Builders of low-voltage switchboards need a fixed three-pole air circuit breaker that switches and protects a feeder. It sits indoors behind a door, and an electrician works it from the front. It must also close and open when the control supply is dead. Closing speed may not depend on the operator. A trip command must win at any moment, even against a held button, and one closing command may close only once. After a fault it stays barred until someone resets it. Overload, delayed and instantaneous protection are adjustable and run on the load current alone. Arc gas must not leave towards the operator.

Interfaces, in mm, heights above the board's rails:
- Rails: M6 holes, 237 across by 100 deep.
- Busbars: 50 wide, pitch 70, lying on terminals at heights 58.5 and 147.2. Each has two M10 bolts 25 apart, 26 behind the rear rail holes.
- Door opening: 220 wide, 285 high, lower edge level with the rails.
- Control supply: 220 V DC, fused at 2 A.

| Target | Limit |
|---|---|
| Service | 1000 A, 690 V, 50 Hz |
| Loss at 1000 A | 100 W at most |
| Breaking capacity | 55 kA at 415 V |
| Short-time current | 35 kA for 1 s |
| Insulation (IEC 60947) | 12 kV impulse, 14 mm in air |
| Opening / closing time | 40 / 70 ms at most |
| Life | 12,500 cycles |
| Making ready by hand | 8 strokes, 100 N at most |
| Making ready by supply | 6 s at most |
| Control terminals | 30 or more |
| Front protection | IP20 |
| Height x width x depth at rest | 350 x 285 x 265 |
| Mass | 25 kg at most |
| Volume | 4,000 a year |
| Factory cost | 900 euros at most |

The designer's answer:

**1. What the brief fixes**

The bars are 50 wide at a pitch of 70, so 20 mm is left between neighbours. The door opening limits the body to about 210 wide. The hardest loads are the fault current, which tries to blow the contacts apart, and the closing blow. Both must stay out of the operator's hand.

**2. Insulating walls between the poles**

An earthed steel wall between two bars would need 14 mm on each side, and only 20 mm exists in all. I therefore make the body from two BMC halves with three pole rooms 56 wide, which leaves 14 mm of moulded wall between rooms. The same halves carry terminals, bearings and mechanism. This also serves the cost aim, because there is no separate frame with its own insulators.

BMC is a poor material for feet and lifting points. Two side plates of 2 mm steel embrace the case, stand on the rails and carry folding grips.

**3. The mechanism goes in front**

Beside the poles, its 64 mm frame would make the body 274 wide, too much for the door. In front it costs depth, which we have: 237 mm overall.

**4. Six fingers a pole**

Repulsion at a contact spot grows with the square of its current. One solid arm would take it all at one spot. Six fingers each see a sixth of the current, hence a thirty-sixth of the force.

- Each finger is 6 mm copper. At its narrowest, behind the springs, it is about 10.2 wide. Six give about 370 mm², or 2.7 A/mm². The 50 x 8 bars carry 2.5 A/mm².
- The two springs of a main finger give 67 and 82 N when closed. At arms of 10.5 and 18 mm against a tip at 27.2 mm, that is 80 N of contact force.
- The finger's heel reaches below its pin, so that a fault current pushes the heel forward and the tip on.
- The two middle fingers have tungsten-copper tips. They touch first and part last, and so spare the silver contacts.
- Open, the tips stand off by about 24 mm at the least, at these two fingers. Lower down, the fingers come within about 19 mm of the copper block under the upper bar, still more than the 14 asked.

**5. Where the arc goes**

Twelve steel splitters, 2.5 thick at a pitch of 4, stand between a horn and a runner. That makes 13 gaps. At roughly 25 V each, a pole builds 325 V, and two poles in series 650 V, against a 587 V peak at 415 V. The gas passes a mesh filter and leaves through seven slots in each side of the hood. A wall keeps it from the control wires in front.

**6. Energy stored before the command**

A solenoid would have to deliver 15 J in about 30 ms. That is 500 W, or 2.3 A at 220 V before losses, more than the supply is rated for, and it is useless in a dead board. Two nested compression springs store the energy instead, so the hand that charges them doesn't set the closing speed. They push with 705 N charged and 275 N after 31 mm: 490 N x 0.031 m = 15 J. The contact springs take about 4 J of it and the opening springs 2 J. A polyurethane pad takes what is left at the end.

- By hand, a ratchet turns the camshaft in seven strokes.
- By motor, a 40:1 worm and spur stages of 4:1 and 3:1 bring 7200 rpm to 15 rpm. At 30 W and an assumed 45 % efficiency this gives 8.6 N m, against an estimated need of 7.3 N m.
- A freewheel parts the two drives.

**7. Holding hard, tripping lightly**

The closed contacts and the opening springs load the pole shaft with about 14 N m. The pole links act on it at only 5.9 mm, and the toggle at 24 mm, so the toggle carries about 600 N. Each of its links rests 3.8° past the straight line. Its anchor is a separate trip lever, held by a pawl on a half-moon shaft. When the half-moon turns, the anchor yields and the toggle folds, wherever the drive lever stands. That makes it trip-free.

- The closing half-moon is turned through a coupler that slips off at the end of its stroke. One command closes once.
- A standing trip command lifts this coupler clear.
- After a fault the reset button springs out over the striker's collar and holds it down. It never lies under the collar, so a finger on it cannot block a trip.

**8. Protection that feeds itself**

Two windings of 1200 turns on each pole's core act in parallel as a current transformer: 1000 A / 1200 = 0.83 A for the trip board. A separate air-core coil measures. Three dials of ten steps set overload, delay and instantaneous trip. The striker is held by a magnet against its spring, and a short pulse cancels the magnet.

**9. Front and control row**

Eighteen two-way blocks at a pitch of 10 give 36 terminals. The handle's curved shield closes its slot in the cover. The wired row unscrews from the hood, which then lifts off to show the chutes.

**10. How the pieces are made at 4,000 a year**

- Case halves, chutes, hood: pressed BMC. Carriers and pole links: pressed SMC, for strength.
- Cover, blocks, flags, paddle: injection moulded, with draft.
- Side plates: progressive die. Mechanism frame plates: laser-cut, bent and drilled in one jig.
- Cams, ratchet, three of the gears: sintered, which avoids cutting their outlines.
- Latches, rollers, toggle pins: case-hardened and ground where they run.
- Bars: sawn copper, drilled, brazed and silvered.
- Bought: motor, freewheel, microswitches, wrapped bushes, threaded inserts, pins, display.

**11. Order of assembly**

1. Braze the contacts; build the carriers; weld the braids to fingers and lower terminals.
2. Fit sensors and upper terminals to the rear case.
3. Lay the carriers in the front case, close the halves and bolt them.
4. Lay in the pole shaft and cap it.
5. Build the mechanism on its left plate with the closing springs caged by a screw; bolt it on and pin the cranks.
6. Add releases, plug bracket, auxiliary switches, trip unit case and chutes.
7. Fit side plates, motor drive and hood.
8. Plug in and screw on the wired terminal row; fit trip board and cover.

**12. Check against the brief**

| Target | Verdict |
|---|---|
| 1000 A, 690 V, 50 Hz | To be tested for temperature rise. Breaking at 690 V isn't shown: the peak is 976 V, and two poles build 650 V. Recovery at current zero must be worked out, or splitters added, before the test |
| Loss | To be tested; estimate 85 W |
| 55 kA, and 35 kA for 1 s | To be tested; they rest on sums only, and the braids' heating in 1 s must still be worked out |
| 12 kV, 14 mm in air | To be tested; 20 mm between bars, 19 mm from bar to side plate and across an open pole, but only about 15 mm from the lower terminal bolts to the side plates' rear tabs: the tolerances must be summed, and the tabs shortened if it can fall under 14 |
| 40 / 70 ms | To be tested; estimates 30 and 60 ms |
| 12,500 cycles | To be tested |
| By hand | Seven strokes: met. Force to be tested: 7.3 N m at 0.12 m is 61 N |
| By supply | Met by calculation: 4 s a turn at rated speed |
| Terminals | Met: 36 |
| Control supply | Motor 0.25 A and two releases at 1 A for 0.1 s: 2.25 A, which a 2 A fuse carries that long. The motor's starting current isn't shown and must be checked against the fuse |
| IP20 | To be tested |
| Size | Met: 318 x 257 x 237; 262 wide with the grips swung out |
| Mass | To be weighed; breakers of this frame weigh about 22 kg in catalogues |
| Rails, busbars, door | Met; about 5 mm round the cover |
| Protection on load current alone | To be tested at low load |
| Closing with a dead control supply | Met: handle, closing springs and buttons need no current. For this reason there is no undervoltage release: without its supply it would open the breaker and bar closing, and the brief doesn't ask for it. The price is that the breaker doesn't open by itself when the control supply fails |
| Cost | Not costed, which must be done before release; served by the load-bearing case, sintered pieces and three identical poles |

One trade-off I accept, the riveting; the rest stays open:
- The braids are short and flex right up to their welds. They are the first suspects in the endurance test. Their bending strain must be worked out first, and the braids lengthened if it is too high.
- The mechanism is riveted. It is compact, but is replaced as a unit.
- The striker's magnet is estimated to hold 41 N hot against a 35 N spring, which is a thin margin. If the closing shock can free the striker, it needs a stronger magnet or a softer spring; that sum is due before release.
- The plug bracket's cut-outs still need checking against the connectors.

design.py (build123d, millimetres) builds the pieces and their assembly, and ends with product, the parts list, where each made piece names the folder of its shop programs. Its other words: bodies: what moves as one, the first standing still; joins: how the copies of a body hold; joints: a tree, each at 0 in the pose drawn; stops: copies that meet at the end of a range; loops: pins that close a linkage; couples: gears, screws, belts and cables; followers: pushed along until they touch; springs: their two ends; order: each copy with the way it comes from, and how far; show: about six seconds of the product at work; stands: false if it is held, hung or bolted down; mounted: what a wall, door or bench holds; bends: pressed aside as the other moves; yearly: how many are made in a year; spec: the ratings, loads, sizes and flows of such a product; drives: what moves each axis; tools: tool points with their payload; harnesses: wires and cables with their ends, holds and runs, cut to length; fills: oil, gas, sand, potting or vacuum in a vessel, not drawn. Part 1 of 7:

FILE: design.py
"""Air circuit breaker, 1600 A frame, 1000 A, three poles, fixed, with rear horizontal terminals.

It stands on its feet. The front is toward -x, its right side toward -y, and x = 0 is the seam of cover and case.
Points of the mechanism are (x, z); angles run from +x toward +z. It is drawn open, with the closing spring charged.
"""

from collections import namedtuple
from functools import cache
from math import acos, asin, atan2, cos, degrees, dist, hypot, pi, radians, sin, sqrt, tan

from build123d import *


def polar(radius, angle, about=(0, 0)):
    return (about[0] + radius * cos(radians(angle)), about[1] + radius * sin(radians(angle)))


def heading(a, b):
    return degrees(atan2(b[1] - a[1], b[0] - a[0]))


def swung(point, angle, about=(0, 0)):
    return polar(dist(about, point), heading(about, point) + angle, about)


def plus(a, b):
    return (a[0] + b[0], a[1] + b[1])


def less(a, b):
    return (a[0] - b[0], a[1] - b[1])


def apex(a, reach_a, b, reach_b, side=1):
    """Where a link from a meets a link from b: left (1) or right (-1) of the line from a to b."""
    span = dist(a, b)
    return polar(reach_a, heading(a, b) + side * degrees(acos((reach_a**2 + span**2 - reach_b**2) / (2 * reach_a * span))), a)


def hooked(outside, wire, between, neck, free, turns):
    """A spring that pulls two necks of that diameter together. A quarter turn over crosses its hooks."""
    return Coil(outside, wire, between + neck + wire, free, turns)


def pitch_radius(gear):
    return gear.module * gear.teeth / 2 / cos(radians(gear.helix))


def tip_d(gear):
    return round(2 * (pitch_radius(gear) + gear.module), 1)


def grazing(a, b, offset):
    """The way of a line that has b so much further to its left than a."""
    return heading(a, b) - degrees(asin(offset / dist(a, b)))


def legged(mean, wire, length, turns, ways, legs, preload):
    """A torsion spring whose legs point those ways, and lie so far apart along its axis."""
    wrap = 360 * turns + (ways[1] - ways[0] - 180) % 360
    return Torsion(mean, wire, 360 * length / wrap, wrap, legs, preload)


def square_to(centre, reach, point, side):
    """The angle of an arm on the centre that stands square to the line from its end to the point."""
    return heading(centre, point) + side * degrees(acos(reach / dist(centre, point)))


# ---------------------------------------------------------------- sizes

Coil = namedtuple("Coil", "outside wire fitted free turns")  # a spring and its active turns
Neck = namedtuple("Neck", "host at way")  # of a pin on which a spring is hooked
Gear = namedtuple("Gear", "teeth module width helix", defaults=[0])
Bush = namedtuple("Bush", "bore outside flange")
Insert = namedtuple("Insert", "thread pitch outside length bite")  # its seat is smaller by the bite
Torsion = namedtuple("Torsion", "mean wire pitch wrap legs preload")  # a spring with two legs; its wrap and its preload are in degrees
sides = (-1, 1)  # right, left
draft_angle = 0.5  # on all mouldings
shut_off_angle = 3  # where the halves of a mould slide shut on each other
core_radius = 0.5  # at the floor of moulded pockets
run, press = 0.06, 0.03  # taken off a running pin, added to a pressed one
mould_bite = 0.04  # of a pin of 4 that is pressed into a moulding
slip = 0.2  # play of moulded and cut fits
flare = 0.5  # depth of the countersink that a riveted end fills
screw_hole = 4.5  # clears M4
pole_pitch = 70
poles = (-pole_pitch, 0, pole_pitch)
partitions = (-pole_pitch / 2, pole_pitch / 2)
half_width = 1.5 * pole_pitch
height = 318

# Case
case_bottom, case_top, case_depth = 5.5, 231, 107
split_x, case_wall = 66, 6
room_half, room_front, room_rear = 28, 32, 100  # pole rooms
sump_front, sump_rear, sump_top = 50, 81, 82  # their narrow lower part
swing_front, swing_top = 29, 134  # their recess, into which the carriers swing as the buffers give
chute_rear, chute_bottom = 94, 175  # their upper part
side_bay_depth, link_bay_depth, bay_depth, spring_bay_depth, rib_front = 19, 24, 27, 45, 13  # the ribbed bay behind the mechanism
case_rib, case_ribs_z, rib_fillet = 10, (42, 74, 99, 196), 4
case_fillet = 1.5  # at the floors of the pole rooms and bays
bay_corner, room_corner, rib_sink, rib_lap = 3, 2, 2, 2  # the ribs end behind the seam and run into the walls
bay_floors, spring_bay_inset, upper_ribs_z = (14.5, 16.5), 8, 170
link_bay_widths, link_bay_z = (26, 52, 26), (104.5, 136.8, 158)  # bottom, step and top of the bays in front of the poles
bearing_pads, tab_pad, tab_pad_cell, hood_lug, earth_notch = ((6, 36), (13.5, 42)), (16, 3), (8, 10), (14, 6), (10, 13)
insert_bosses, pilot_boss = (13, 16), 11  # round the inserts M4 and M6, and round the tapping screws
upper_cells, lower_cells = (13, 22, 180, 206, 3), (14.5, 6, 12, 29, 2)  # coring of the back: from the pole's middle, width, bottom, top, corner
bar_play, cup_play, sump_steps, bolt_holes = 0.4, 0.5, (2.5, 6), (9.4, 6.7, 7.2)  # the last: of the lower, upper and case bolts
link_slot, link_window = (22, 137, 152), (19, 109.5, 149.5)  # width, bottom, top; the pole link fills the window
tongue_z, tongue_height, tongue_play = (7, 190), 3, 0.7  # tongue and groove on each partition
skirt_wall, skirt_play, seam_lap = 2.4, 0.8, 10  # the rear case laps over the sides and the floor of the front case: 16 or more through the seam
spigot_d = 11.8  # round the lower case bolts, and as long as the lap; the two set the halves to each other
lead_duct, lead_duct_y, lead_duct_z = (5, 14), partitions[1], 51  # the sensors' leads go through it with their plugs on
recess_depth, rear_recess_depth, recess_y = 6, 4, 89  # where the tabs of the side plates lie
front_recesses, rear_recesses = ((0, 23.5), (210, 228.5)), ((0, 22.5), (210.5, 235))
boss_d, boss_height, boss_z = 20, 3, (22.5, 164.3)  # round the terminal bolts
upper_pad_z, sensor_pads_z = 117.2, ((42.5, 50), (71, 79))
lower_case_bolts, upper_case_bolts = [[(y, z) for y in partitions] for z in (20, 200)]
case_bolts = lower_case_bolts + upper_case_bolts
case_bolt_x, lower_bolt_x, upper_bolt_x = case_depth - 6.5, case_depth - 1.5, case_depth - 0.4  # under their sunk heads; in copper, M8 is tightened to 7 N m and M6 to 4
washer_thickness, washer_seat = 1.6, 12.8  # ISO 7089 M6
upper_washer, lower_washer = (6.4, 14, 1.5), (8.2, 16, 1.4)  # conical, drawn flat: bore, outside, thickness
small_insert, cap_insert, large_insert = Insert(4, 0.7, 8, 6, 0.8), Insert(5, 0.8, 8, 10, 0.8), Insert(6, 1, 9, 12, 0.8)  # they tap their own seats, and end flush under what they hold
insert_pitch, insert_mouth = 1, 0.6  # of their outer thread, and their countersink
cover_insert = Insert(4, 0.7, 6.4, 6, 0.1)  # pressed in: it holds only the cover
groove_bite, pilot_d, pilot_depth, tapping_clear = 0.1, 2.8, 14, 3.8  # of grooved pins and pegs; holes for tapping screws of 3.5
earth_tag_at, earth_tag_length, lug_thickness, lug_length, lock_washer = (8, 58), 11, 0.8, 16, (6.4, 11, 0.7)
earth_stud_at, earth_stud, earth_flange, earth_washer, earth_nut = (55, 48), (8, 16), (16, 2), (8.4, 16, 1.6), (8, 13, 6.8)  # M8

# Side plates and lifting grips
sheet, sheet_bend = 2, 1
thin_sheet = 1.5  # of the brackets inside
plate_rear, plate_top, plate_neck, plate_middle = 101, 280.5, 9, 55
foot_x, foot_length, foot_edge = 54, 120, 128.5
foot_hole, foot_pitch = 7, (100, 237)  # for M6
tab_width, tab_z, relief = 14, (14, 218.5), 3
tab_end, tab_screw_y = 90, 97
sunk_hole, sunk_head = 6.4, 8.96  # for ISO 10642 M4 in sheet of 2
notch_z, notch_depth, plate_corner, tab_corners = (149.5, 172.5), 27, 4, (3.5, 2)  # the last: beside the front and the rear tabs
cutout_z, cutout_floor, cutout_halves, cutout_corners = (65, 153.7), 85.7, (24, 29.7), (10, 5)  # at the floor, at the mouth
bead_x, bead_z, bead_length, bead_width, bead_height = 56, (21, 31), 78, 4, 1
interlock_hole, interlock_holes = 4, ((8, 106.5), (50, 106.5), (14, 207.3), (50, 207.3))
hood_pegs, peg_slot = [(plate_middle + s * 24, 268.5) for s in sides], (8, 6.5)
grip_z, grip_length, grip_drop, grip_hub, grip_heel = 240.5, 60, 19.3, 4.5, 9
ear_width, ear_bend, ear_window = 10, 1.5, (18, 16)
ear_inner = grip_length / 2 + 0.5
ear_root = ear_inner + sheet + ear_bend
grip_y = half_width + sheet + grip_hub
grip_pin_d, grip_pin_depth = 4, 11
grip_cell, grip_cell_pitch, grip_cell_floor = (10.2, 4.8), 11.8, 1.8  # coring of the hub

# Front cover
cover_front, cover_top, cover_corner, cover_chamfer = -92.5, 280.2, 10, 1.5
cover_wall, cover_fillet = 3, 1.2
wells_z = (28.5, 178.2)
cover_screws = [(s * tab_screw_y, z) for s in sides for z in wells_z]
well_mouth, well_gap, well_step, well_edge = 11, 7.5, -84, 0.5
well_bore, well_foot, well_floor, well_fillet = 9.8, 12.6, -4, 2.5
well_hole = 5  # clears M4 however cover and case have shrunk
knockout_at, knockout_d = (1.4, 156), 14
knockout_skin, knockout_flank = 0.9, 20
face_x = cover_front + slip  # buttons and handle lie just under the front
lid_z, lid_height, lid_width = (76.7, 110), 2, 46
flag_window_z, flag_window, pane_lap, pane_thickness = 140.5, (12, 9), 5, 1
cover_gap, button_collar, collar_cut = 0.4, (1.4, 5), (2, 8)  # round what stands in the front; wall and depth of the collars, and their cut for the flags
handle_slot_z, handle_trough_z, trough_back, trough_wall = (56, 270), 110, -72.5, 2
label_recess, label_depth = (-28, 28, 30, 100), 0.4  # for the rating label

# Arc hood and control terminal row
hood_front, hood_edge = 5.6, 3
hood_wall = 4
vent_x, vent_z, vent_width, vent_pitch, vent_count = 56.3, (280.5, 310.5), 5, 11, 7
duct_x, duct_wall = 17.5, 2.5  # wall between the wiring and the arc gas
duct_half, hood_corner, hood_fillet = 88, 2.5, 1.5
strip_window_half, strip_window_top, small_pilot_d = 91, 298, 2.4
peg_d, peg_bore = 6, 3.5
peg_length, peg_key, peg_rib = 12, 3, (((25.5, 39), (73, 84.5)), 4.5, 264)  # the pegs are hollow screws; flanks, height and lower end of the ribs that take them
hood_screws = [(s * 96.5, 238) for s in sides]  # a driver passes beside the trip unit
row_z, block_pitch, block_count = 282, 10, 18
row_half = block_pitch * block_count / 2
blocks_y = [block_pitch * (k + 0.5) - row_half for k in range(block_count)]
block_profile = ((0, 0), (0, 22.7), (-0.6, 22.7), (-7.7, 27), (-11, 27), (-11.5, 26.7), (-11.5, 25.8), (-15.3, 25.8), (-15.5, 29.3), (-20, 31.5, 6), (-62, 16.5), (-66, 8.2), (-66, 0))
block_notches = (((-50.4, 21.4), (-40.8, 16.8), (-36.4, 26.3)), ((-24.7, 30.6), (-18, 27), (-15, 27), (-15, 32), (-22, 32)))
marker_slots, wire_mouths, wire_slant = ((-44.4, 18.3), (-19.4, 27.6)), ((-64, 12.4), (-38.8, 21.1)), -25
block_pocket, strip_width, strip_thickness, strip_start = 6.5, 6.3, 0.8, (3, -2)
solder_eye, eyes_x, eye_edge = 1.2, (9.5, 14.5), 1.8  # the upper wire passes 2 behind the lower strip
strip_knees = [plus(mouth, swung((16, strip_start[1]), wire_slant)) for mouth in wire_mouths]
strip_offset = (block_pitch + strip_width) / 2 - block_pocket  # from the middle of its block
block_wall, block_pegs, block_peg_d, end_plate, end_peg = 1.8, ((-9, 7.4), (-37, 7.4)), 3, 1.5, 3.5
low_strip, high_strip = [v for _, v in strip_knees]
block_cells = (((-64.2, block_wall), (-52, block_wall), (-64.2, 7.4)),
               ((-48.5, low_strip), (-2.2, low_strip), (-2.2, 10.6), (-26, 10.6), (-38, 16.2), (-41, 15), (-52, 18), (-56, 16), (-46, 11.3)),
               ((-23.3, high_strip), (-2.2, high_strip), (-2.2, 21.5), (-7, 24.2), (-18, 24.2), (-26, 27.3), (-31, 24.7), (-20.8, 20)))  # coring
block_ribs = [*[(u, 6, low_strip, 11) for u, _ in block_pegs], (-23, 1.5, low_strip, 11), (-11.5, 1.5, high_strip, 25)]  # place, width, bottom, top
clamp_chamber = ((0.5, -1.3), (2.9, -1.3), (2.9, -2.5), (14, -2.5), (14, 4.55), (2.9, 4.55), (2.9, 1.4), (0.5, 1.4))  # from its mouth
wire_entry, strip_exit = (-0.6, 1.5, -1.7, 1.8), (2, 1.8)  # their flanks lean for the shut-offs
clamp_path, clamp_strip, clamp_bend = ((13.8, 4.35), (-0.1, 4.35), (9.5, -1.5)), 0.3, 1.2
marker_slot, marker_depth, heel_slots = (3, 1.8), 3, ((6.6, 8.4), (10, 21))
bracket_height, bracket_step, bracket_ear = 33.2, 17, 12.5
bracket_halves, bracket_wall, bracket_floor, bracket_sink = (row_half + 2, row_half + 4, half_width - 2.5), 1.6, 2.2, (3.2, 6, 3)
catch_reach, catch_bead, catch_z = 14.5, 11.6, (26, 27, 28.2)  # bead, underside and top of its tip
catch_width, catch_thickness = block_pitch - 2, 1.6
catch_sill = catch_z[0] - catch_bead * tan(radians(shut_off_angle))  # of the window under a catch
bracket_screws = [(s * 98, row_z + 6) for s in sides]

# Main current path
bar_width, bar_thickness, bar_end = 50, 8, 142.5
lower_bar_z, upper_bar_z = 54.5, 143.2
bar_hole, bar_hole_back, bar_holes_y = 11, 12.5, (-12.5, 12.5)  # two bar ends 25 to DIN 43673 side by side, for M10 bolts with conical washers
block_thickness, pad_thickness, pad_width = 10, 2, 44
block_bolts = [(s * 13, 128) for s in sides]  # sunk in the pad under the upper bar
upper_bar_start, lower_bar_start, lower_block_x = room_rear - block_thickness, sump_rear - bar_thickness, sump_rear - block_thickness
contact_x = upper_bar_start - pad_thickness
horn_z, horn_width, horn_screws = (149, 246), 42, [(s * 13, 167) for s in sides]
finger_thickness, finger_pitch, finger_count, wipe = 6, 7.2, 6, 6  # wipe in degrees
fingers_y = [finger_pitch * (k - (finger_count - 1) / 2) for k in range(finger_count)]
braid_block_size, braid_block_z, braid_rows, braid_gather = (15, 40, 10), 28, (-3.1, 3.1), 0.9  # the braids draw together toward their block
arcing_places, arcing_wipe = (2, 3), 8.5  # the two middle fingers make first and break last
arcing_rise, arcing_gap, arcing_pad_size = 20, 0.6, (13, 10)  # the upper crown of their tips: over the lower one, and off the pad when closed
carrier_at = (split_x, 68)
finger_pivot, carrier_lug, lug_roots = (14, 48), (-14, 64), ((-4, 50, 2), (-4, 70.5, 2))  # on the closed carrier
lug_eye, lug_width = 8.5, 9  # it takes 5.8 kN at the peak of a short circuit
finger_pin_d, finger_pin_length, carrier_pin_d, carrier_pin_length = 6, 55, 10, 18
carrier_holes = ((finger_pivot, finger_pin_d + slip / 2), (carrier_lug, carrier_pin_d + slip / 2))
cheek_y, trunnion_d, trunnion_end = (21.2, 27.4), 10, 32
contact_spring_rows, contact_spring_seat = (10.5, 18), -2  # on a finger
contact_spring = Coil(outside=5.7, wire=1.1, fitted=16, free=18.4, turns=8)  # the two give 80 N at the closed tip
# A fault current pushes heel and braids forward with more moment than it lifts the tip, and so presses the contact on
heel_at, heel_width, heel_lean = (-5, -26), 12.5, 33  # the end of a finger faces the carrier's axis
heel_front, heel_rear = [polar(s * heel_width / 2, -heel_lean, heel_at) for s in sides]
finger_eye, finger_round, finger_back, spring_seat_end = (8.5, 3), 6, 2.5, 3.3  # half its width and flat at the pin; how far its back stands beyond the springs' seat
finger_horn = ((0, -5.5), (0, 5), (0.3, 12), (-1, 21, 2), (-4.5, 23, 1.5))  # from the tip's seat
tip_half, tip_crown = 4, 0.4
carrier_hub, carrier_crown, heel_stop = 8, 5.5, 5  # the crown is over the upper springs
carrier_eye, carrier_web = 9, 22  # round the fingers' pin; the braids pass under the web
carrier_face, carrier_top = finger_pivot[0] + heel_front[0], 73.5  # the heels rest on the face, and the pin's supports stand on it
carrier_back = -10  # it lands on the buffer
carrier_flank = ((-4.5, carrier_top - 0.1, 2), (-6, 68, 3), (-6, 60, 3), (carrier_back, 53, 3), (carrier_back, 29, 3), (-6, carrier_web + 0.5, 2))  # its shoulder clears the link's fork
support_thickness, support_eye, support_foot = 1, 6, 18  # a support stands in each gap between the fingers
carrier_buffer_width, carrier_buffer_z = 44, (82.5, 108)
tip_seat = less((contact_x - pad_thickness, upper_bar_z), plus(carrier_at, finger_pivot))
arcing_seat = (-pad_thickness - arcing_gap, arcing_rise)  # from the tip's seat
arcing_finger_horn = (*finger_horn[:2], plus(arcing_seat, (0, -6)), (*plus(arcing_seat, (0, 5)), 0.8), (*plus(arcing_seat, (-4.5, 5.5)), 2))

# Current sensors and arc chutes
sensor_front, sensor_plate, sensor_z = 84, 3, (33.2, 82)
cup_half, cup_wall, cup_corner, cup_floor, tunnel_play = (32.5, 20.6), 1.5, 6, case_depth - 2, 1.2
pad_wall, channel_length = 2, 10  # a channel joins each cup to the next
cup_fillet, sensor_gate, gate_relief = 0.8, 10, 1  # the case stands off the gate on the plate's upper edge
sensor_screws = [(y, 75) for y in partitions]
core_window, core_build, core_stack, winding_build, winding_length = (54.6, 21.4), 3.5, 7, 4.5, 52
core_x = cup_floor - winding_build - core_stack  # its windings lie on the floor of the cup
sensing_window, sensing_ring, sensing_build = (bar_width + tunnel_play + 2 * cup_wall, bar_thickness + tunnel_play + 2 * cup_wall), (3.6, 3), 0.6
sensing_x = core_x - winding_build - sensing_ring[1]  # under 2 of resin
chute_x, chute_half, chute_wall, chute_flange = (room_front + 0.5, chute_rear - 0.5), 27.3, 3, (21.5, 103.5)
splitter_x, splitter_pitch, splitter_count, splitter_thickness, splitter_half, splitter_z = 41.2, 4, 12, 2.5, 24.5, (178, 250)
splitters_x = [splitter_x + k * splitter_pitch for k in range(splitter_count)]
runner_x, runner_half, runner_tongue = splitter_x - splitter_pitch, 24, 14
splitter_shoulder, splitter_vee = 2.3, ((0, 14, 1.5), (4, 3, 3), (18, -7, 1))  # half of the notch that draws the arc in
lid_vent, lid_vents_y, chute_fillet = (4, 18), 11, chute_wall / 2
comb_height, comb_reach, baffle_room = 5, 2, 2.5  # the teeth that space the plates; the cooling room over them
chute_room = (chute_x[0] + chute_wall - 0.6, chute_x[1] - chute_wall + 0.6, -splitter_half - 0.8, splitter_half + 0.8)  # at its top
chute_top, chute_lid, filter_thickness, chute_screws_x = splitter_z[1] + 5, 8, 3, (26, 99.5)

# Layers of the mechanism, from the centre plane to each piece's middle, but to the frame's inner face
lever_thickness, link_thickness, drive_thickness, flag_thickness = 5, 3, 4, 2.5
inner_link_y, outer_link_y, flag_y, drive_y, cam_y, closing_pawl_y = 4.25, 7.5, 10.75, 14.5, 19.5, 25.5
frame_y, frame_thickness, frame_bend, motor_plate_thickness = 28, 4, 4, 3
frame_outer = frame_y + frame_thickness
pin_d, rivet_d, stud_d, stud_tail, post_d, post_tail = 8, 6, 7, 5, 4, 3
pin_head, clip_groove, clip_collar = (11, 1.5), (6, 0.75), 1.8  # for a DIN 6799 clip of 6
anchor_d, anchor_length, anchor_neck, anchor_reach = 2, 8, (1.2, 0.8), 2.8  # necked pins for the hooks of the springs
anchor_arm, stud_neck = pin_d / 2 + anchor_reach, (5, 2)
lever_hooks_y, plate_hooks_y = lever_thickness / 2 + anchor_reach, frame_y - anchor_reach

# Pole shaft and toggle
shaft_at, shaft_d, shaft_half = (0, knockout_at[1]), 14, 98.6
crank_radius, crank_hub, crank_eye, crank_open, shaft_turn = 26, 11, 7.5, -92, 60
signal_crank, flag_crank_y, switch_crank_y = 175, 13.8, -37
bearings_y, cap_width, cap_screw, cap_height, cap_reach, cap_hole = (30.5, 86.5), 11, 13.5, 15, 18, 5.5
buffer_d, buffer_length, buffer_inset = 24, 9, 6  # the last: from the crank's eye along its flank
pole_link, toggle_link = 31.65, 54.4
link_half, link_eyes, link_slant = carrier_pin_length / 2, (7.5, 9), 34  # of the pole link; its upper and lower edges slant along its way through the window
link_nose, link_bush_size = 5.9, (12, 3)  # half its width round the crank pin; outside and length of the bushes there
link_edges = (((1, -25.7), 24.5), ((-3.5, 7.5), 22))  # where each begins, and its length
lug_slot, crank_slot = ((1.5, -13.5), (9.4, -8), (9.4, 4.2), (-1, 13)), 23.2  # the floors of its two forks
crank_pin_face, main_pin_face = link_nose + slip / 2, outer_link_y + (link_thickness + slip) / 2
toggle_eye, toggle_hump, toggle_hollow = 7, (22.7, 6.2, 5), [(u, -5.5, 4.5) for u in (36, 45)]  # circles of the lower link's outline
cam_at, lever_at, pawls_at = (-32, 88), (-72, 88), (-56, 157)
crank_at, crank_shut = polar(crank_radius, crank_open, shaft_at), polar(crank_radius, crank_open + shaft_turn, shaft_at)
signal_at = polar(crank_radius, signal_crank, shaft_at)
lug_at = apex(carrier_at, dist((0, 0), carrier_lug), crank_at, pole_link, -1)
carrier_open = heading(carrier_at, lug_at) - heading((0, 0), carrier_lug)
fingers_at = plus(carrier_at, swung(finger_pivot, carrier_open))
knee_at, knee_shut = apex(lever_at, toggle_link, crank_at, toggle_link), apex(lever_at, toggle_link, crank_shut, toggle_link, -1)
toggle_turn = heading(lever_at, knee_shut) - heading(lever_at, knee_at)
crank_flank = signal_crank - degrees(acos((crank_hub - crank_eye) / crank_radius))
shaft_stop_at = polar(buffer_inset, crank_flank - 90, polar(crank_eye + buffer_d / 2, crank_flank, signal_at))

# Charging system
camshaft_d, camshaft_flats, journal_d, bush_d = 14, 12, 12, 18
flats_play = 0.12  # between the flats and the sintered pieces on them
journal_fit = 0.01  # h6, for wrapped bushes and keyed hubs
bush_collar = frame_y - cam_y - lever_thickness / 2 - slip
frame_bush_d, lever_bush_d, journal_bush_d = 20, 16, 14  # wrapped bushes to ISO 3547
drive_turn, drive_hub, drive_eye, roller_d, stud_foot = 46, 9, 6.5, 14, (14, 5)
roller_at, drive_pin_at, spring_pin_at = polar(30, 68, lever_at), polar(24, 110, lever_at), polar(48, -33, lever_at)
spring_roller_d, pad_touch = 14, 42  # the roller meets the stop pad after so many degrees, as the toggle passes centre
stop_bar_lean = heading(lever_at, spring_pin_at) - pad_touch + 90  # square to the roller's way
stop_bar, stop_bar_pin, stop_pad, pad_peg, pad_pegs_y = (20, 10), (5, 14), (40, 20, 11), (4, 4), 10  # high and thick; the pad is wide too; the others: diameter and length
drive_stop_at = polar(spring_roller_d / 2 + stop_pad[2], 180 + stop_bar_lean, swung(spring_pin_at, -pad_touch, lever_at))
stop_bar_holes, stop_bar_hole, drill_point = [(-4.5, s * 5.5) for s in sides], 12.5, 118
stop_bar_pins = [plus(drive_stop_at, swung(at, stop_bar_lean)) for at in stop_bar_holes]
cam_decline, cam_fall, cam_drop, cam_root = 7, 2.5, 30, 9.4  # slope and way from the crest to the latch, turn until the roller is down, least radius
stop_pin_at, stop_pin_d = polar(27, 152, cam_at), 6
seat_at, seat_tenon, cap_head, guide_collar, guide_d = (35, 49.5), 14, 4, 2, 10  # the springs lie under the whole swing of the trip lever
cap_sleeve, spring_spigot, caging_hole, caging_thread = 15, (21, 3), 5.5, (5, 12)
guide_length, cap_length = 53, 53
cap_at = (spring_pin_at[0] + spring_roller_d / 2, seat_at[1])
closing_spring = Coil(outside=30, wire=3.6, fitted=seat_at[0] - guide_collar - cap_at[0] - cap_head, free=105, turns=10)
inner_spring = Coil(outside=spring_spigot[0], wire=2.5, fitted=closing_spring.fitted - 2 * spring_spigot[1], free=97, turns=13.5)  # together 705 N charged and 275 N discharged; they give 15 J
ratchet_tip, ratchet_root, ratchet_pitch, ratchet_teeth, ratchet_width, ratchet_y = 22, 19, 360 / 21, 17, 13.4, -39
tooth_lead, first_tooth_lead = 2.5, 6.5  # degrees from the pawl to the first tooth once the cams have dropped, and what that tooth has more
last_tooth_lag = 2  # the last stroke turns so much further, and takes the cams over their crest whatever the play on the flats
click_radius, click_lead, click_ear = 29.5, 40, 10.5  # ratchet pawls: pivot circle, degrees to the tip, spring arm
handle_angle, handle_turn, handle_y, handle_half, handle_arm_half, handle_width = 128, 56, -48, 8, 6, 16
handle_x, handle_back, handle_top, handle_screws_z, shield_radius = -84, -76, 255, (160, 185), 57
grip_seat, shield_span, shield_wall = 2, (90, 215), 3
handle_root, handle_lip, handle_wall, handle_cell = 47, (4, 6), 2.5, 14  # over the camshaft; the lip for a fingertip, thick and high; its coring
slot_guard_z, slot_guard_screws = (131, handle_top + 3), [(-64, z) for z in (168, 196)]
holding_angle = handle_angle + handle_turn - 2
handle_ear_at, handle_hook_y = polar(20, -handle_turn / 2, cam_at), handle_y - drive_thickness / 2 - anchor_reach

# Latches
trip_turn, nose_at, nose_radius, latch_slope, latch_tooth = 26, polar(61, 80, cam_at), 4, 145, 2
reset_gap = 0.7  # unloaded, the trip lever and both pawls go back so much further, and the half-moons turn home freely
trip_tail, trip_tail_way = 40, -12  # the tripped lever's tail stays under the pole link
trip_stop_at, trip_post_at = plus(cam_at, swung((trip_tail, -pin_d - reset_gap), trip_tail_way)), plus(cam_at, (20, 16))
lever_hub, lever_arm, lever_elbows = 11.5, 6, ((19, 9), (20, 24))  # of the trip lever: radius of its hub, half the width of its arm, and the arm's bends
tooth_at = polar(nose_radius + latch_tooth, latch_slope, nose_at)
nose_reach = dist(cam_at, nose_at) + nose_radius
lip_at = polar(nose_reach + reset_gap + latch_tooth, heading(cam_at, nose_at), cam_at)
pawl_lift = heading(pawls_at, apex(pawls_at, dist(pawls_at, tooth_at), cam_at, nose_reach + latch_tooth)) - heading(pawls_at, tooth_at)
pawl_hub, hook_slope = 7.5, 248
pawl_waist, pawl_ankle = (1, -25, 4), (-8, -52, 3.5)  # circles of the closing pawl's outline
hook_heel, hook_tip = [(*plus(less(stop_pin_at, pawls_at), swung((stop_pin_d / 2 + r, along), hook_slope)), r) for along, r in ((-5.8, 3), (1, 1))]  # the pin lies on the flat between them
moon_z, moon_turn, moon_clear, notch_width, paddle_pin_d, paddle_pin_angle = 187, 25, 0.5, 6, 2, 45
open_moon_at, close_moon_at = (-28, moon_z), (pawls_at[0], moon_z)
tail_angle = heading(pawls_at, open_moon_at) - degrees(asin(pin_d / 2 / dist(pawls_at, open_moon_at)))
tail_length = sqrt(dist(pawls_at, open_moon_at) ** 2 - (pin_d / 2) ** 2) - moon_clear
paddle_arm, paddle_half, paddle_hub, paddle_width, paddle_y, actuator_y, stroke = 14, 2, 6.5, 11, 14, 42, 6
paddle_reach, paddle_corner, paddle_pin_length = paddle_arm + 2.5, 0.8, 12
trip_hub_y, trip_blade_y, trip_blade_root = (9, 22), (-10, 35), 9.5
trip_stub = (3.6, 4)  # diameter and length: it lies under the rim of the striker's collar
trip_pin_y = sum(trip_hub_y) / 2
trip_window, trip_window_at = (10.5, 14), plus(open_moon_at, (-12.5, -3.5))  # in the left frame plate, for the trip bar's blade
latch_span, ear_radius, moon_anchor_angle = 20.5, 2.5, 85  # the span is from pin to pin
latch_spring = hooked(outside=4, wire=0.45, between=latch_span, neck=anchor_neck[0], free=18.5, turns=23.25)
pawl_spring = hooked(outside=4, wire=0.5, between=latch_span, neck=anchor_neck[0], free=17.8, turns=19.25)  # 3.4 N: it draws a latch pawl home over its half-moon
opening_ear_at, closing_ear_at = plus(pawls_at, swung((30, -7), tail_angle)), plus(pawls_at, (8.5, -27))
opening_anchor_at, closing_anchor_at = polar(hypot(latch_span, anchor_arm), 8, opening_ear_at), polar(latch_span, 0, closing_ear_at)
moon_anchors_at = [plus(at, swung((anchor_arm, -latch_span), moon_anchor_angle)) for at in (close_moon_at, open_moon_at)]
beak_back, beak_rise = 12, 0.7
closing_rest_at = plus(close_moon_at, (-beak_back - reset_gap - post_d / 2, 0))
click_post = (click_radius + click_ear, latch_span)
spring_stud_at, opening_springs_y = (-76, 144), (-17.6, 21.3)
opening_spring = hooked(outside=10.5, wire=1.6, between=dist(spring_stud_at, crank_at), neck=stud_neck[0], free=75.4, turns=36)  # each of the two: 20 N open, 77 N closed
trip_spring = hooked(outside=5, wire=0.7, between=sqrt(dist(trip_post_at, trip_stop_at) ** 2 - anchor_arm**2), neck=anchor_neck[0], free=33.7, turns=34.25)  # it has twice the drag of the opening pawl on the nose
spacers_at, anchor_spacers_at, coupler_spacer_at = (pawls_at, (-60, 22)), (trip_stop_at, opening_anchor_at), (-82, 198)
frame_front, frame_bottom, frame_top, flange_y, flange_end, flange_width = -88, 14, 205, 41, 50, 18
flanges_z, flange_hole, shelf_flange, crank_pin_hole = (23, 217), 6.6, 14, 13
pin_slot = (9, 15)  # width and length: the main crank pin goes in through it, in front of the left pole's crank
seat_ear = ((seat_at[0] + 9.5, 36, 3), (seat_at[0] + 9.5, 64, 5), (15, 72, 3), (15, 87, 5), (0, 94, 3))  # it reaches into the case and takes the closing springs

# Closing interlock
interlock_at, interlock_y, interlock_hub, interlock_turn, interlock_ear = (-38, 172.5), -11.5, 5.5, 18, -45
lifter_d, lifter_length, lifter_reach, lifter_y = 3, 24, 20, -10.5  # the pin in the pole shaft that lifts its toe
interlock_knee, interlock_toe = (-31, 165), plus(shaft_at, (-13, lifter_d / 2 + ear_radius))
interlock_post_at = plus(interlock_at, swung((click_ear, -latch_span), interlock_ear))
interlock_rest_at = plus(interlock_at, swung((interlock_hub + 1, -ear_radius - post_d / 2), interlock_ear - interlock_turn))
interlock_spring = latch_spring._replace(free=15.8, turns=19.25)

# Closing coupler, between the loose paddle and the closing half-moon; its points are taken from the half-moon
coupler_y = paddle_width / 2 - paddle_y + slip + drive_thickness / 2
coupler_hook_y, paddle_clip_y = coupler_y + drive_thickness / 2 + anchor_reach, -paddle_y - (paddle_width + slip) / 2
coupler_hinge, coupler_pin, coupler_pin_head, coupler_hub = (-paddle_arm, 0), (2.5, 10), (4.4, 1.7), 3.2
coupler_heel, coupler_belly, coupler_tail = (-20, -1.4, 1.5), (-3, -9.5, 3.5), (13, -8.2, 2)  # circles of its outline
coupler_ear_at = polar(hypot(latch_span, anchor_arm), -32, coupler_spacer_at)
catch_angle, catch_depth, catch_gap = 245, 1.4, 0.3  # of the half-moon's pin, and of the tooth behind it
catch_tip, release_stroke = paddle_pin_length - pin_d / 2, 4.6  # so far into the button's stroke the closing pawl is free
rest_pin, rest_pin_reach, rest_pin_y = (3, 30), 28.5, 7  # by which the half-moon rests under the coupler's spacer
rest_pin_angle = heading(close_moon_at, coupler_spacer_at) + degrees(asin((pin_d - run + rest_pin[0]) / 2 / dist(close_moon_at, coupler_spacer_at)))

# Buttons, flags and releases
button_y, button_z, button_d, button_depth, button_wall, stem_d = 16, moon_z - paddle_arm, 20, 5.5, 1.6, 4
rod_seat, stem_groove = 3.9, (3.2, 0.65)  # for a DIN 6799 clip
guide_x, guide_half, tenon = (face_x + button_depth + stroke, -70), 4.5, (6, 4)
return_spring = Coil(outside=6, wire=0.5, fitted=14, free=24, turns=10)
striker_spring = return_spring._replace(wire=0.85, fitted=16, free=28.2, turns=13.5)  # 35 N against a hold of 47, or 41 when hot; it still gives 23 where the latch lets go, which takes 14 under 55 kA
flag_radius, flag_width, flag_hub = 31, 13, 6
flag_turn, flag_finger, flag_peg = 21.5, 1.75, (3, 1.8)  # half the width of the charge flag's finger; diameter and length of its pegs
flag_tip_at, flag_ear_at = polar(72, 259, pawls_at), polar(12, 150, pawls_at)
flag_cam_hub, flag_cam_rim, flag_cam_gap = 9, (15.5, 17.2), (198, 98)  # radii; the rim ends at the peg 3 degrees before the latch, and begins again as the rollers start to rise
flag_cam_lead = (1.1, 15)  # depth and degrees of the lead-in at its beginning
flag_cam_z = (6, 7.4, 9.3)  # to the right of the centre plane: back, floor and rim
flag_spring_y, flag_spring_mean, flag_spring_wire = (-22.5, -12.8), 13.4, 0.6
flag_spring_ways = (grazing(pawls_at, spring_stud_at, (flag_spring_mean + flag_spring_wire + stud_d) / 2), grazing(pawls_at, flag_ear_at, (flag_spring_mean + flag_spring_wire + flag_peg[0]) / -2))
flag_spring = legged(flag_spring_mean, flag_spring_wire, flag_spring_y[0] - flag_spring_y[1], 6, flag_spring_ways, legs=(25, 11), preload=90)  # 9 N mm
shelf_screw_x, shelf_rear, shelf_top = -26, -18, frame_top + frame_thickness
release_y = 17
releases_at = [(close_moon_at[0] - paddle_arm, -release_y)] + [(open_moon_at[0] - paddle_arm, y) for y in (release_y, actuator_y)]  # closing, shunt, trip
can_d, can_bore, can_z, bobbin_z, plunger_d, pole_top, plunger_top = 24, 21, (1.5, 47), (4, 38), 9.9, 16, 44
bobbin_d, bobbin_cheek, lead_spacing, sleeve_d, solder_pin = 12.4, 3, 8, 3.6, (1.5, 18)
gate_flat = 0.6  # on the rims of a bobbin: its gate stays under the wrap
winding_d, wrap_thickness = 20, 0.4  # the wrap covers the rims of the cheeks too: 3 of creepage to the can
leads_at, release_thread, base_thread = [(0, y) for y in (-lead_spacing, lead_spacing)], (10, 0.75, 8), (14, 0.75, 8)  # diameter, pitch, length
release_nut = (14, 3)  # across flats, and thickness
key_at, key_pin, key_seat, bobbin_peg = (8.9, 0), (2, 6), 2.5, (1.9, 1.3)  # one hole in a release's foot keys it to the shelf, and the bobbin to it
plunger_length, disc_d, disc_thickness, base_floor = plunger_top - pole_top - stroke, 10, 1, 4
can_roof, spring_pocket = plunger_top + disc_thickness, return_spring.outside + 0.3
held_top = base_floor - base_thread[2] + stroke + plunger_length  # of the trip actuator's plunger, which is held up against its spring
plunger_tops = (plunger_top, plunger_top, held_top)
release_board, release_board_z, release_pads = (26, 30), can_z[1] + 3, [(10, s * 11.5) for s in sides]
winding_top, rod_tops = shelf_top + bobbin_z[1] - bobbin_cheek, (shelf_top + plunger_top - return_spring.fitted, shelf_top + held_top - striker_spring.fitted)

# Motor drive: a worm and two spur stages bring 7200 rpm down to 15
output_gear, motor_pinion, middle_gear, lay_pinion = Gear(57, 1, 9.4), Gear(19, 1, 9.4), Gear(68, 0.8, 4.5), Gear(17, 0.8, 5)
gear_y, gear_backlash, pinion_flat, middle_hub = -58.5, 0.08, 3, 15
motor_plate_y, motor_bend, guard_wall, guard_eye, pillar_neck = -68.5, 2.5, 1.4, 3, 7
clutch_bore, clutch_race, clutch_d, clutch_length = 17, 28, 40, 12  # sprag freewheel in the sizes of ball bearing 6203
dog_pin, dog_collar, lost_motion = (4, 20), 22, 16  # the camshaft's cross pin may run so far ahead in the drive sleeve
clutch_y, sleeve_y = gear_y - output_gear.width + clutch_length, handle_y - drive_thickness / 2 - slip
dog_y, dog_depth = sleeve_y - (dog_pin[0] + slip) / 2, dog_pin[0] + 2 * slip
large_bush, small_bush, bush_flange = Bush(pin_d, 10, 15), Bush(6, 8, 12), 1
gearbox_y, gearbox_gap = motor_plate_y - motor_plate_thickness, 14
gears_y, gears_span, gear_journal = gearbox_y - bush_flange - slip / 2, gearbox_gap - 2 * bush_flange - slip, (small_bush.bore - run, 4)
worm_d, worm_length, worm_module = 9.6, 14, 0.8
worm_wheel = Gear(40, worm_module, gears_span - lay_pinion.width, degrees(asin(worm_module / worm_d)))
worm_lead = pi * worm_d * tan(radians(worm_wheel.helix))
worm_root, worm_floor = worm_d - 2.5 * worm_module, 0.6  # diameter and width of the thread's floor
key_width, key_length, key_depth, keyway_depth = 2, 6, 1.2, 1  # parallel key to DIN 6885: in the shaft, in the hub
pinion_angle = 240
lay_angle = pinion_angle - 29 * 360 / middle_gear.teeth
pinion_at = polar(pitch_radius(output_gear) + pitch_radius(motor_pinion), pinion_angle, cam_at)
lay_at = polar(pitch_radius(middle_gear) + pitch_radius(lay_pinion), lay_angle, pinion_at)
motor_x, motor_y, motor_z = lay_at[0] - pitch_radius(worm_wheel) - worm_d / 2, gears_y - gears_span + worm_wheel.width / 2, 112
worm_z = lay_at[1] + pitch_radius(worm_wheel) * radians(90 - lay_angle)
motor_d, motor_length, motor_pilot, motor_shaft, motor_seat = 36, 57, 13, (4, 29), 17
motor_screws, motor_tabs, motor_tab_height = [(s * 12.5, 0) for s in sides], [(-10, s * 4) for s in (1, -1)], 7
gearbox_spacers_at = (polar(34, 215, pinion_at), polar(34, 0, pinion_at), polar(24, 40, lay_at))
gear_plate_eye, gear_cover_depth, gear_cover_screws = 6, gearbox_gap + motor_plate_thickness, (polar(22, 215, pinion_at), polar(32, 40, pinion_at))
pillars_at = (plus(cam_at, swung((35, -handle_half - pin_d / 2), handle_angle)), (-14, 38), (-9, 116))
handle_post_at, holding_post_at = [plus(cam_at, swung(click_post, a)) for a in (handle_angle, holding_angle)]
handle_stop_at = swung(polar(5 + pin_d / 2, heading(cam_at, handle_post_at) + 80, handle_post_at), handle_turn, cam_at)
handle_spring = hooked(outside=5, wire=0.6, between=sqrt(dist(handle_ear_at, pillars_at[1]) ** 2 - anchor_arm**2), neck=anchor_neck[0], free=34.2, turns=43.25)

# Limit switches and auxiliary switches
switch_lobe, switch_base, switch_width, switch_travel = 13, 11.2, 10.3, 1.5
notch_edge, notch_ramp, switch_cam_wall = 10, (-5, -25), 1.4  # the plungers drop off the edge 2 degrees past the crest, and are in again once the cams have dropped
switch_spacer = (3.2, 7, 10)  # bore, outside and length: it keeps the limit switches' wires out of the way of the crank above them
limits_outer = frame_outer + switch_spacer[2] + 2 * switch_width
switch_at, limits_y = plus(cam_at, (switch_lobe, 0)), [limits_outer - k * switch_width for k in (1.5, 0.5)]  # top of a pressed plunger
camshaft_z, camshaft_middle = (-limits_outer, ratchet_width / 2 - ratchet_y + 0.1, motor_plate_thickness - motor_plate_y), cam_y - lever_thickness / 2
camshaft_clip, camshaft_tail = (10, 20, 1.2), 2.5  # DIN 6799 clip of 10 beside the switch cam: groove, outside, thickness
switch_holes = ((-3, -14.4), (19.2, -4.1))  # miniature microswitch, 22.2 x 10.3
switch_body = (-5.8, 22, -17.2, -1.3)
switch_tab, switch_tabs = (4.8, 0.5), [(30, v) for v in (-14.2, -9.2, -4.2)]  # to IEC 61210; their ends: common, made and broken by the plunger
limit_screws = [plus(switch_at, swung(at, 90)) for at in switch_holes]
aux_at, aux_y, aux_count, aux_screws = (-16, 181.5), -66.4, 4, ((-57, 218), (-74, 218))
aux_half, aux_front, aux_z = aux_count * switch_width / 2, -39, (175, 199.5)
auxes_y = [aux_y - aux_half + (k + 0.5) * switch_width for k in range(aux_count)]
stack_screws = [less(aux_at, at) for at in switch_holes]
stack_hole, lock_nut = 3.4, (3, 5.5, 2.4, 4)  # ISO 10511 M3: thread, across flats, height of the flats and over all
rocker_wall, rocker_pin, rocker_foot_y, rocker_turn = 2.5, (3, 45), -59, 9.5
rocker_shoe, shoe_lean = (2, 4), 8  # radius of its toe, and its width; its flank lies along the way of the pin
rocker_at = plus(aux_at, (9, -rocker_wall))

# Trip unit
unit_y, unit_half, unit_z, unit_back, unit_wall = 60.5, 26, (66, 256), -60, 2.5
unit_legs, unit_ports_z, unit_plugs_z = ((76, 86), (76, 214), (63, 190)), (96, 224), (128, 236)
leg_d, leg_bore, leg_floor, leg_fillet, unit_port = 12.5, 8.5, 3, 1, (16, 8)
tray_post, face_post = (6.2, 3), (8, 3.4, 5.8)  # that hold the board: outside and coring; outside, bore and the room for the screw's head
board_x, board_thickness = -82, 1.6
board_screws = [(unit_y + s * 18, z) for s in sides for z in (72.5, 160, 248)]
display_z, display = 222, (40, 34)
reset_at, reset_side, reset_pin, reset_pin_x = (actuator_y, 196), 6, (2, 14), -74
reset_travel, reset_wall, reset_play, reset_hook_z = 3.5, 3.5, 1, (190, 200.5)  # the actuator's base backs the hook
reset_spring = Coil(outside=9.5, wire=0.6, fitted=unit_back - unit_wall - reset_pin_x - reset_pin[0] / 2, free=17, turns=4)  # 3 N
reset_rib, reset_ribs_z = (4, 1.8), [reset_at[1] + s * 6 for s in sides]  # beside the spring
reset_overtravel, reset_dish = 1.2, 12  # its pin stops on the ribs; a fingertip follows it into a dish
reset_cell, reset_cell_wall = (2.6, 4.2), 2  # coring: width and depth

keys = [(unit_y + s * 9, z) for s in sides for z in (172, 184)]
lamps = [(unit_y + 8 * k - 6, reset_at[1]) for k in range(4)]
dials = [(unit_y + 14 * k, 96) for k in (-1, 0, 1)]
lid_hook_y, lid_hook_z, lid_hook, lid_barb, lid_socket = 19, 86, (1.2, 4, 7), 0.5, (2.2, 4.2)  # a hook's thickness, width and reach
lid_sockets = [(unit_y + s * (lid_hook_y + (slip / 2 - lid_socket[0]) / 2), lid_hook_z) for s in sides]
key_size, key_travel, dial_steps = (12.2, 7.2), 1.2, 10
lamp_hole, dial_hole, dial_tick, dial_ring = 3.2, 6.5, (1.6, 0.6, 0.3), 5  # a tick's length, width and depth
sensor_plugs = [(unit_y + 6.2 * k, unit_plugs_z[0]) for k in (-1, 0, 1)]
supply_plug, actuator_plug = [(unit_y + s * 4, unit_plugs_z[1] + s * 2) for s in sides]
supply_pitch = 2.5  # JST XH; the other plugs are JST PH, so that none fits in its place

# Striker of the trip actuator, and the lever by which the pole shaft cocks it
collar_d, striker_tail, lockout = 12.5, 5, 5.5  # the reset button holds the striker so far down
collar_z = (moon_z + paddle_half, reset_hook_z[0] + lockout)
cocking_radius, cocking_pin, cocking_at, cocking_post_at = 32, (6, 10), (-53, 147), (-52, 169)
cocking_hub, cocking_half, cocking_length, cocking_turn = 6.5, 2.5, 39.5, 46
cocking_arm, cocking_rise, cocking_nose, cocking_gap = 11.5, 20, 2.5, 2  # the gap under the open crank's pin lets the plunger reach its magnet
cocking_pin_at = polar(cocking_radius, signal_crank, shaft_at)
cocking_way = grazing(cocking_at, cocking_pin_at, cocking_half + cocking_gap + cocking_pin[0] / 2)
striker_end = polar(cocking_arm, cocking_rise, cocking_at)[1] + cocking_nose
cocking_spring_y, cocking_mean, cocking_wire, cocking_toe = (46.5, 71.5), 11, 2, (3, 6.3)
cocking_clips_y = (actuator_y + (link_thickness + slip) / 2, cocking_spring_y[1] + cocking_wire)
cocking_toe_at = plus(cocking_at, swung((20, -cocking_half - cocking_wire / 2), cocking_way))
cocking_ways = (grazing(cocking_at, cocking_toe_at, cocking_mean / 2), grazing(cocking_at, cocking_post_at, (cocking_mean + cocking_wire + pin_d - run) / -2))
cocking_legs = (sqrt(dist(cocking_at, cocking_toe_at) ** 2 - cocking_mean**2 / 4), 23)
cocking_spring = legged(cocking_mean, cocking_wire, cocking_spring_y[0] - cocking_spring_y[1], 11, cocking_ways, cocking_legs, preload=80)  # 50 N on the seated striker

# Wiring
aux_blocks, release_blocks, charged_block, motor_block, supply_block = ((1, 2, 3), (4, 5, 6)), (9, 11), 14, 15, 17  # counted from the right
wire_d, supply_wire_d, actuator_wire_d, pair_sleeve_d, sensor_sleeve_d = 1.7, 1.55, 1.4, 4, 4.8
lug_barrel, earth_flag_at, earth_flag_y = 4, (earth_tag_at[0] - 2, earth_tag_at[1]), half_width - earth_tag_length + 3  # the two ends of an earth bond
tie_neck, tie_head, tie_slot = (4, 5), (7, 2.5), (4, 2.5)  # for ties 2.5 wide: width and length of a tooth's neck and head; a slot, along and across the wires
bracket_back, tooth_root = hood_front + (row_z - case_top) * tan(radians(draft_angle)), -7  # of the terminal bracket's comb
comb_gate = (blocks_y[9] + strip_offset, tooth_root - tie_neck[1] - tie_head[1])  # on a plain tooth under a spare block
web_x, lip_z, deck_z, deck_rear, deck_y, legs_y = shelf_rear + 0.3, 220, case_top + 0.5, 4, (-36, 69), (24, 36)  # of the plug bracket
feet_x, foot_end, wing_x, wing_y, wing_top = (-29.7, -21), 45.5, -35, (-96, -33), shelf_top + thin_sheet
lip_ties_y, motor_tooth = (10, -10), (-52, auxes_y[0] - switch_width)
lane_y, lane_width, lane_ties_z = 51, 8, (200, 170, 152)  # its tongue, which leads the limit switches' wires past the pole shaft
housings = ("Micro-Fit 2", "Micro-Fit 2x2", "Mini-Fit 2x2")  # of closing and shunt release and charging loom: latched, 600 V, no two alike
sockets_x, sockets_y, sockets_z = -6.2, (0, release_y, 57), (238, 238, 241)  # their mouths
socket_holes, socket_ear = ((7.2, 4.2), (7.2, 7.2), (9.9, 9.9)), (4, 3)  # panel cut-outs, and the notch for the ear on each side
unit_ties, unit_bridge = ((unit_y, 80), (supply_plug[0], 240), (actuator_plug[0], 240)), 5.5  # bridges in the back of the trip unit, and their width
lead_tape_z = 240  # of a release's leads on its can
pot_lead_z, pot_lane = lead_duct_z - (lead_duct[1] - sensor_sleeve_d) / 2, (sensing_x + 1.7, 42)  # of the sensors' leads in their channels, and across the middle cup
braid_lengths = (54.5, 52.5)  # between the welds, front and rear row: neither is taut with the contact closed
clip_wall, clip_width, clip_reach = 0.8, 9, 7.5  # of the sensors' leads, on the left frame plate
clip_bore, clip_at = sensor_sleeve_d, (-12, lead_duct_z + clip_reach)


# ---------------------------------------------------------------- sketches and features that repeat


def outline(*corners):
    """A polygon of corners (u, v), or (u, v, radius) where they are round."""
    points = [c[:2] for c in corners]
    if sum(a[0] * b[1] - a[1] * b[0] for a, b in zip(points, points[1:] + points[:1])) < 0:
        points.reverse()
    with BuildSketch() as shape:
        Polygon(*points, align=None)
        for u, v, radius in (c for c in corners if len(c) == 3):
            fillet(shape.vertices().sort_by_distance((u, v, 0))[0], radius)
    return shape.sketch


def panel(u0, u1, v0, v1, radius=0):
    return panes(abs(u1 - u0), abs(v1 - v0), ((u0 + u1) / 2, (v0 + v1) / 2), radius=radius)


def panes(width, length, *centres, radius=0):
    with BuildSketch() as shape:
        with Locations(*(centres or [(0, 0)])):
            if radius:
                RectangleRounded(width, length, radius)
            else:
                Rectangle(width, length)
    return shape.sketch


def columns(places, width, v0, v1, radius=0):
    """Rectangles of one width, from v0 to v1, about each of the places along u."""
    return panes(width, v1 - v0, *[(u, (v0 + v1) / 2) for u in places], radius=radius)


def tie_teeth(places, root):
    """Teeth that point toward -v from that level. A cable tie goes round the neck, and the head keeps it on."""
    with BuildSketch() as shape:
        add(columns(places, tie_neck[0], root - tie_neck[1], root))
        add(columns(places, tie_head[0], root - tie_neck[1] - tie_head[1], root - tie_neck[1], 1))
    return shape.sketch


def both(y):
    return (-y, y)


def discs(d, *centres):
    with BuildSketch() as shape:
        with Locations(*(centres or [(0, 0)])):
            Circle(d / 2)
    return shape.sketch


def web(*eyes):
    """The taut outline round circles (u, v, radius), given in their order round it."""
    eyes = list(eyes)
    if sum(a[0] * b[1] - a[1] * b[0] for a, b in zip(eyes, eyes[1:] + eyes[:1])) < -1e-6:
        eyes.reverse()
    pairs = list(zip(eyes, eyes[1:] + eyes[:1]))
    normals = [heading(a, b) - degrees(acos((a[2] - b[2]) / dist(a[:2], b[:2]))) for a, b in pairs]
    with BuildSketch() as shape:
        with BuildLine():
            for (a, b), here, onward in zip(pairs, normals, normals[1:] + normals[:1]):
                Line(polar(a[2], here, a), polar(b[2], here, b))
                CenterArc(b[:2], b[2], here, (onward - here) % 360)
        make_face()
    return shape.sketch


def band(thickness, radius, *points):
    """The edge view of a bent strip along its middle line; radius is the inside one."""
    ways = [heading(a, b) for a, b in zip(points, points[1:])]
    left, right = [], []
    for point, before, after in zip(points, ways[:1] + ways, ways + ways[-1:]):
        bend = (after - before + 180) % 360 - 180
        for edge, side in ((left, 1), (right, -1)):
            corner = polar(thickness / 2 / cos(radians(bend / 2)), before + bend / 2 + side * 90, point)
            edge.append((*corner, radius + thickness * (side * bend < 0)) if bend else corner)
    return outline(*right, *reversed(left))


def stepped(*steps, start=0, bore=0, edge=0.3, riveted=()):
    """The half section of a turned piece: steps (diameter, length) up the z axis. Its ends, 0 and 1, are broken, or flared where they are riveted."""
    points, z = [], start
    for d, length in steps:
        points += [(d / 2, z), (d / 2, z + length)]
        z += length

    def end(k, radius, level, inward):
        if k in riveted:
            return [(radius + flare, level), (radius, level + inward * flare)]
        return [(radius - edge, level), (radius, level + inward * edge)] if edge else [(radius, level)]

    return Plane.XZ * outline((bore / 2, start), *end(0, *points[0], 1), *points[1:-1], *reversed(end(1, *points[-1], -1)), (bore / 2, z))


def eased(sketch, inside, outside=0.5):
    """The same outline with its inside and outside corners rounded."""
    with BuildSketch() as shape:
        add(sketch)
        for amount in (inside, -inside - outside, outside):
            offset(amount=amount)
    return shape.sketch


def rivet_holes(d, places, *faces, plane=Plane.XY):
    """Cuts holes with a countersink on each of the faces: levels on the plane's normal, of which one at 0 or less looks backward."""
    with Locations(*[Plane(plane.from_local_coords((*at, level)), z_dir=plane.z_dir * (1 if level > 0 else -1)) for at in places for level in faces]):
        CounterSinkHole(d / 2, d / 2 + flare, counter_sink_angle=90)


def cross_holes(d, *places):
    """Cuts holes across a shaft along z, each at (angle, z)."""
    with Locations(*[Plane((0, 0, z), z_dir=(*polar(1, angle), 0)) for angle, z in places]):
        Cylinder(d / 2, 2 * pin_d, mode=CUT)


def two_flats(play, across_flats=camshaft_flats + flats_play):
    """The bore by which the camshaft drives what sits on it."""
    with BuildSketch() as shape:
        Circle((camshaft_d + play) / 2)
        Rectangle(2 * camshaft_d, across_flats + play, mode=Mode.INTERSECT)
    return shape.sketch


def involute(gear):
    """The section of a gear of 20 degrees, with a tooth on +u."""
    pitch = pitch_radius(gear)
    base, root, tip = pitch * cos(radians(20)), pitch - 1.25 * gear.module, tip_d(gear) / 2

    def half(radius):
        slope = acos(min(base / radius, 1))
        return degrees(pi / (2 * gear.teeth) - gear_backlash / (2 * pitch) + tan(radians(20)) - radians(20) - tan(slope) + slope)

    low = max(base, root)
    with BuildSketch() as tooth:
        with BuildLine():
            for side in sides:
                ThreePointArc(*[polar(r, side * half(r)) for r in (low, pitch, tip)])
            CenterArc((0, 0), tip, -half(tip), 2 * half(tip))
            Polyline(polar(low, half(low)), polar(root - 0.5, half(low)), polar(root - 0.5, -half(low)), polar(low, -half(low)))
        make_face()
    with BuildSketch() as shape:
        Circle(root)
        with PolarLocations(0, gear.teeth):
            add(tooth.sketch)
    return shape.sketch


def prism(sketch, plane, start, end):
    """The sketch on that plane, extruded from start to end along its normal: a solid for each of its faces."""
    return [Solid.extrude(face, plane.z_dir * (end - start)) for face in (plane.offset(start) * sketch).faces()]


def drafted(sketch, plane, start, end, angle=draft_angle):
    """The same, narrowing toward its end by the draft."""
    neutral = Plane(plane.offset(start).origin, z_dir=plane.z_dir * (end - start))
    return [solid.draft(solid.faces().filter_by(plane, reverse=True), neutral, angle) for solid in prism(sketch, plane, start, end)]


def cored(sketch, plane, start, end, radius=core_radius):
    """The steel of a moulded pocket: drafted, and rounded where the walls meet the floor."""
    way = Axis(plane.origin, plane.z_dir * (end - start))
    return [solid.fillet(radius, solid.faces().sort_by(way)[-1].edges()) for solid in drafted(sketch, plane, start, end)]


def roots(part, plane):
    """The edges round all that stands on the part's faces in that plane."""
    floors = [face for face in part.faces().filter_by(plane) if plane.contains(face.center(), 1e-3)]
    return [edge for face in floors for wire in face.inner_wires() for edge in wire.edges()]


def parted(sketch, plane, reach, back=None):
    """Drafted both ways from a parting on that plane."""
    return drafted(sketch, plane, 0, reach)[0] + drafted(sketch, plane, 0, back or -reach)[0]


FRONT, SIDE, PLAN, CUT = Plane.YZ, Plane.XZ, Plane.XY, Mode.SUBTRACT  # sketches in (y, z), (x, z) and (x, y)


# ---------------------------------------------------------------- case, side plates, cover and hood

tab_screws = [(s * tab_screw_y, z) for s in sides for z in tab_z]
rear_tab_x = case_depth - rear_recess_depth
frame_screws = [(s * flange_y, z) for s in sides for z in flanges_z]
cap_screws = [(s * bearings_y[1], shaft_at[1] + up * cap_screw) for s in sides for up in sides]
lower_bolts = [(y, boss_z[0]) for y in poles]
upper_bolts = [(y, boss_z[1]) for y in poles] + [(pole + y, z) for pole in poles for y, z in block_bolts]


def duct_outline(wall):
    return panes(lead_duct[0] + 2 * wall, lead_duct[1] + 2 * wall, (lead_duct_y, lead_duct_z), radius=1 + wall)


def tongues(play):
    """They lengthen the way that a current would creep between the poles, and to the leads."""
    with BuildSketch() as shape:
        add(columns(partitions, 3 - play, tongue_z[0] + play / 2, tongue_z[1] - play))
        add(duct_outline(2.2 - play / 2))
    return shape.sketch
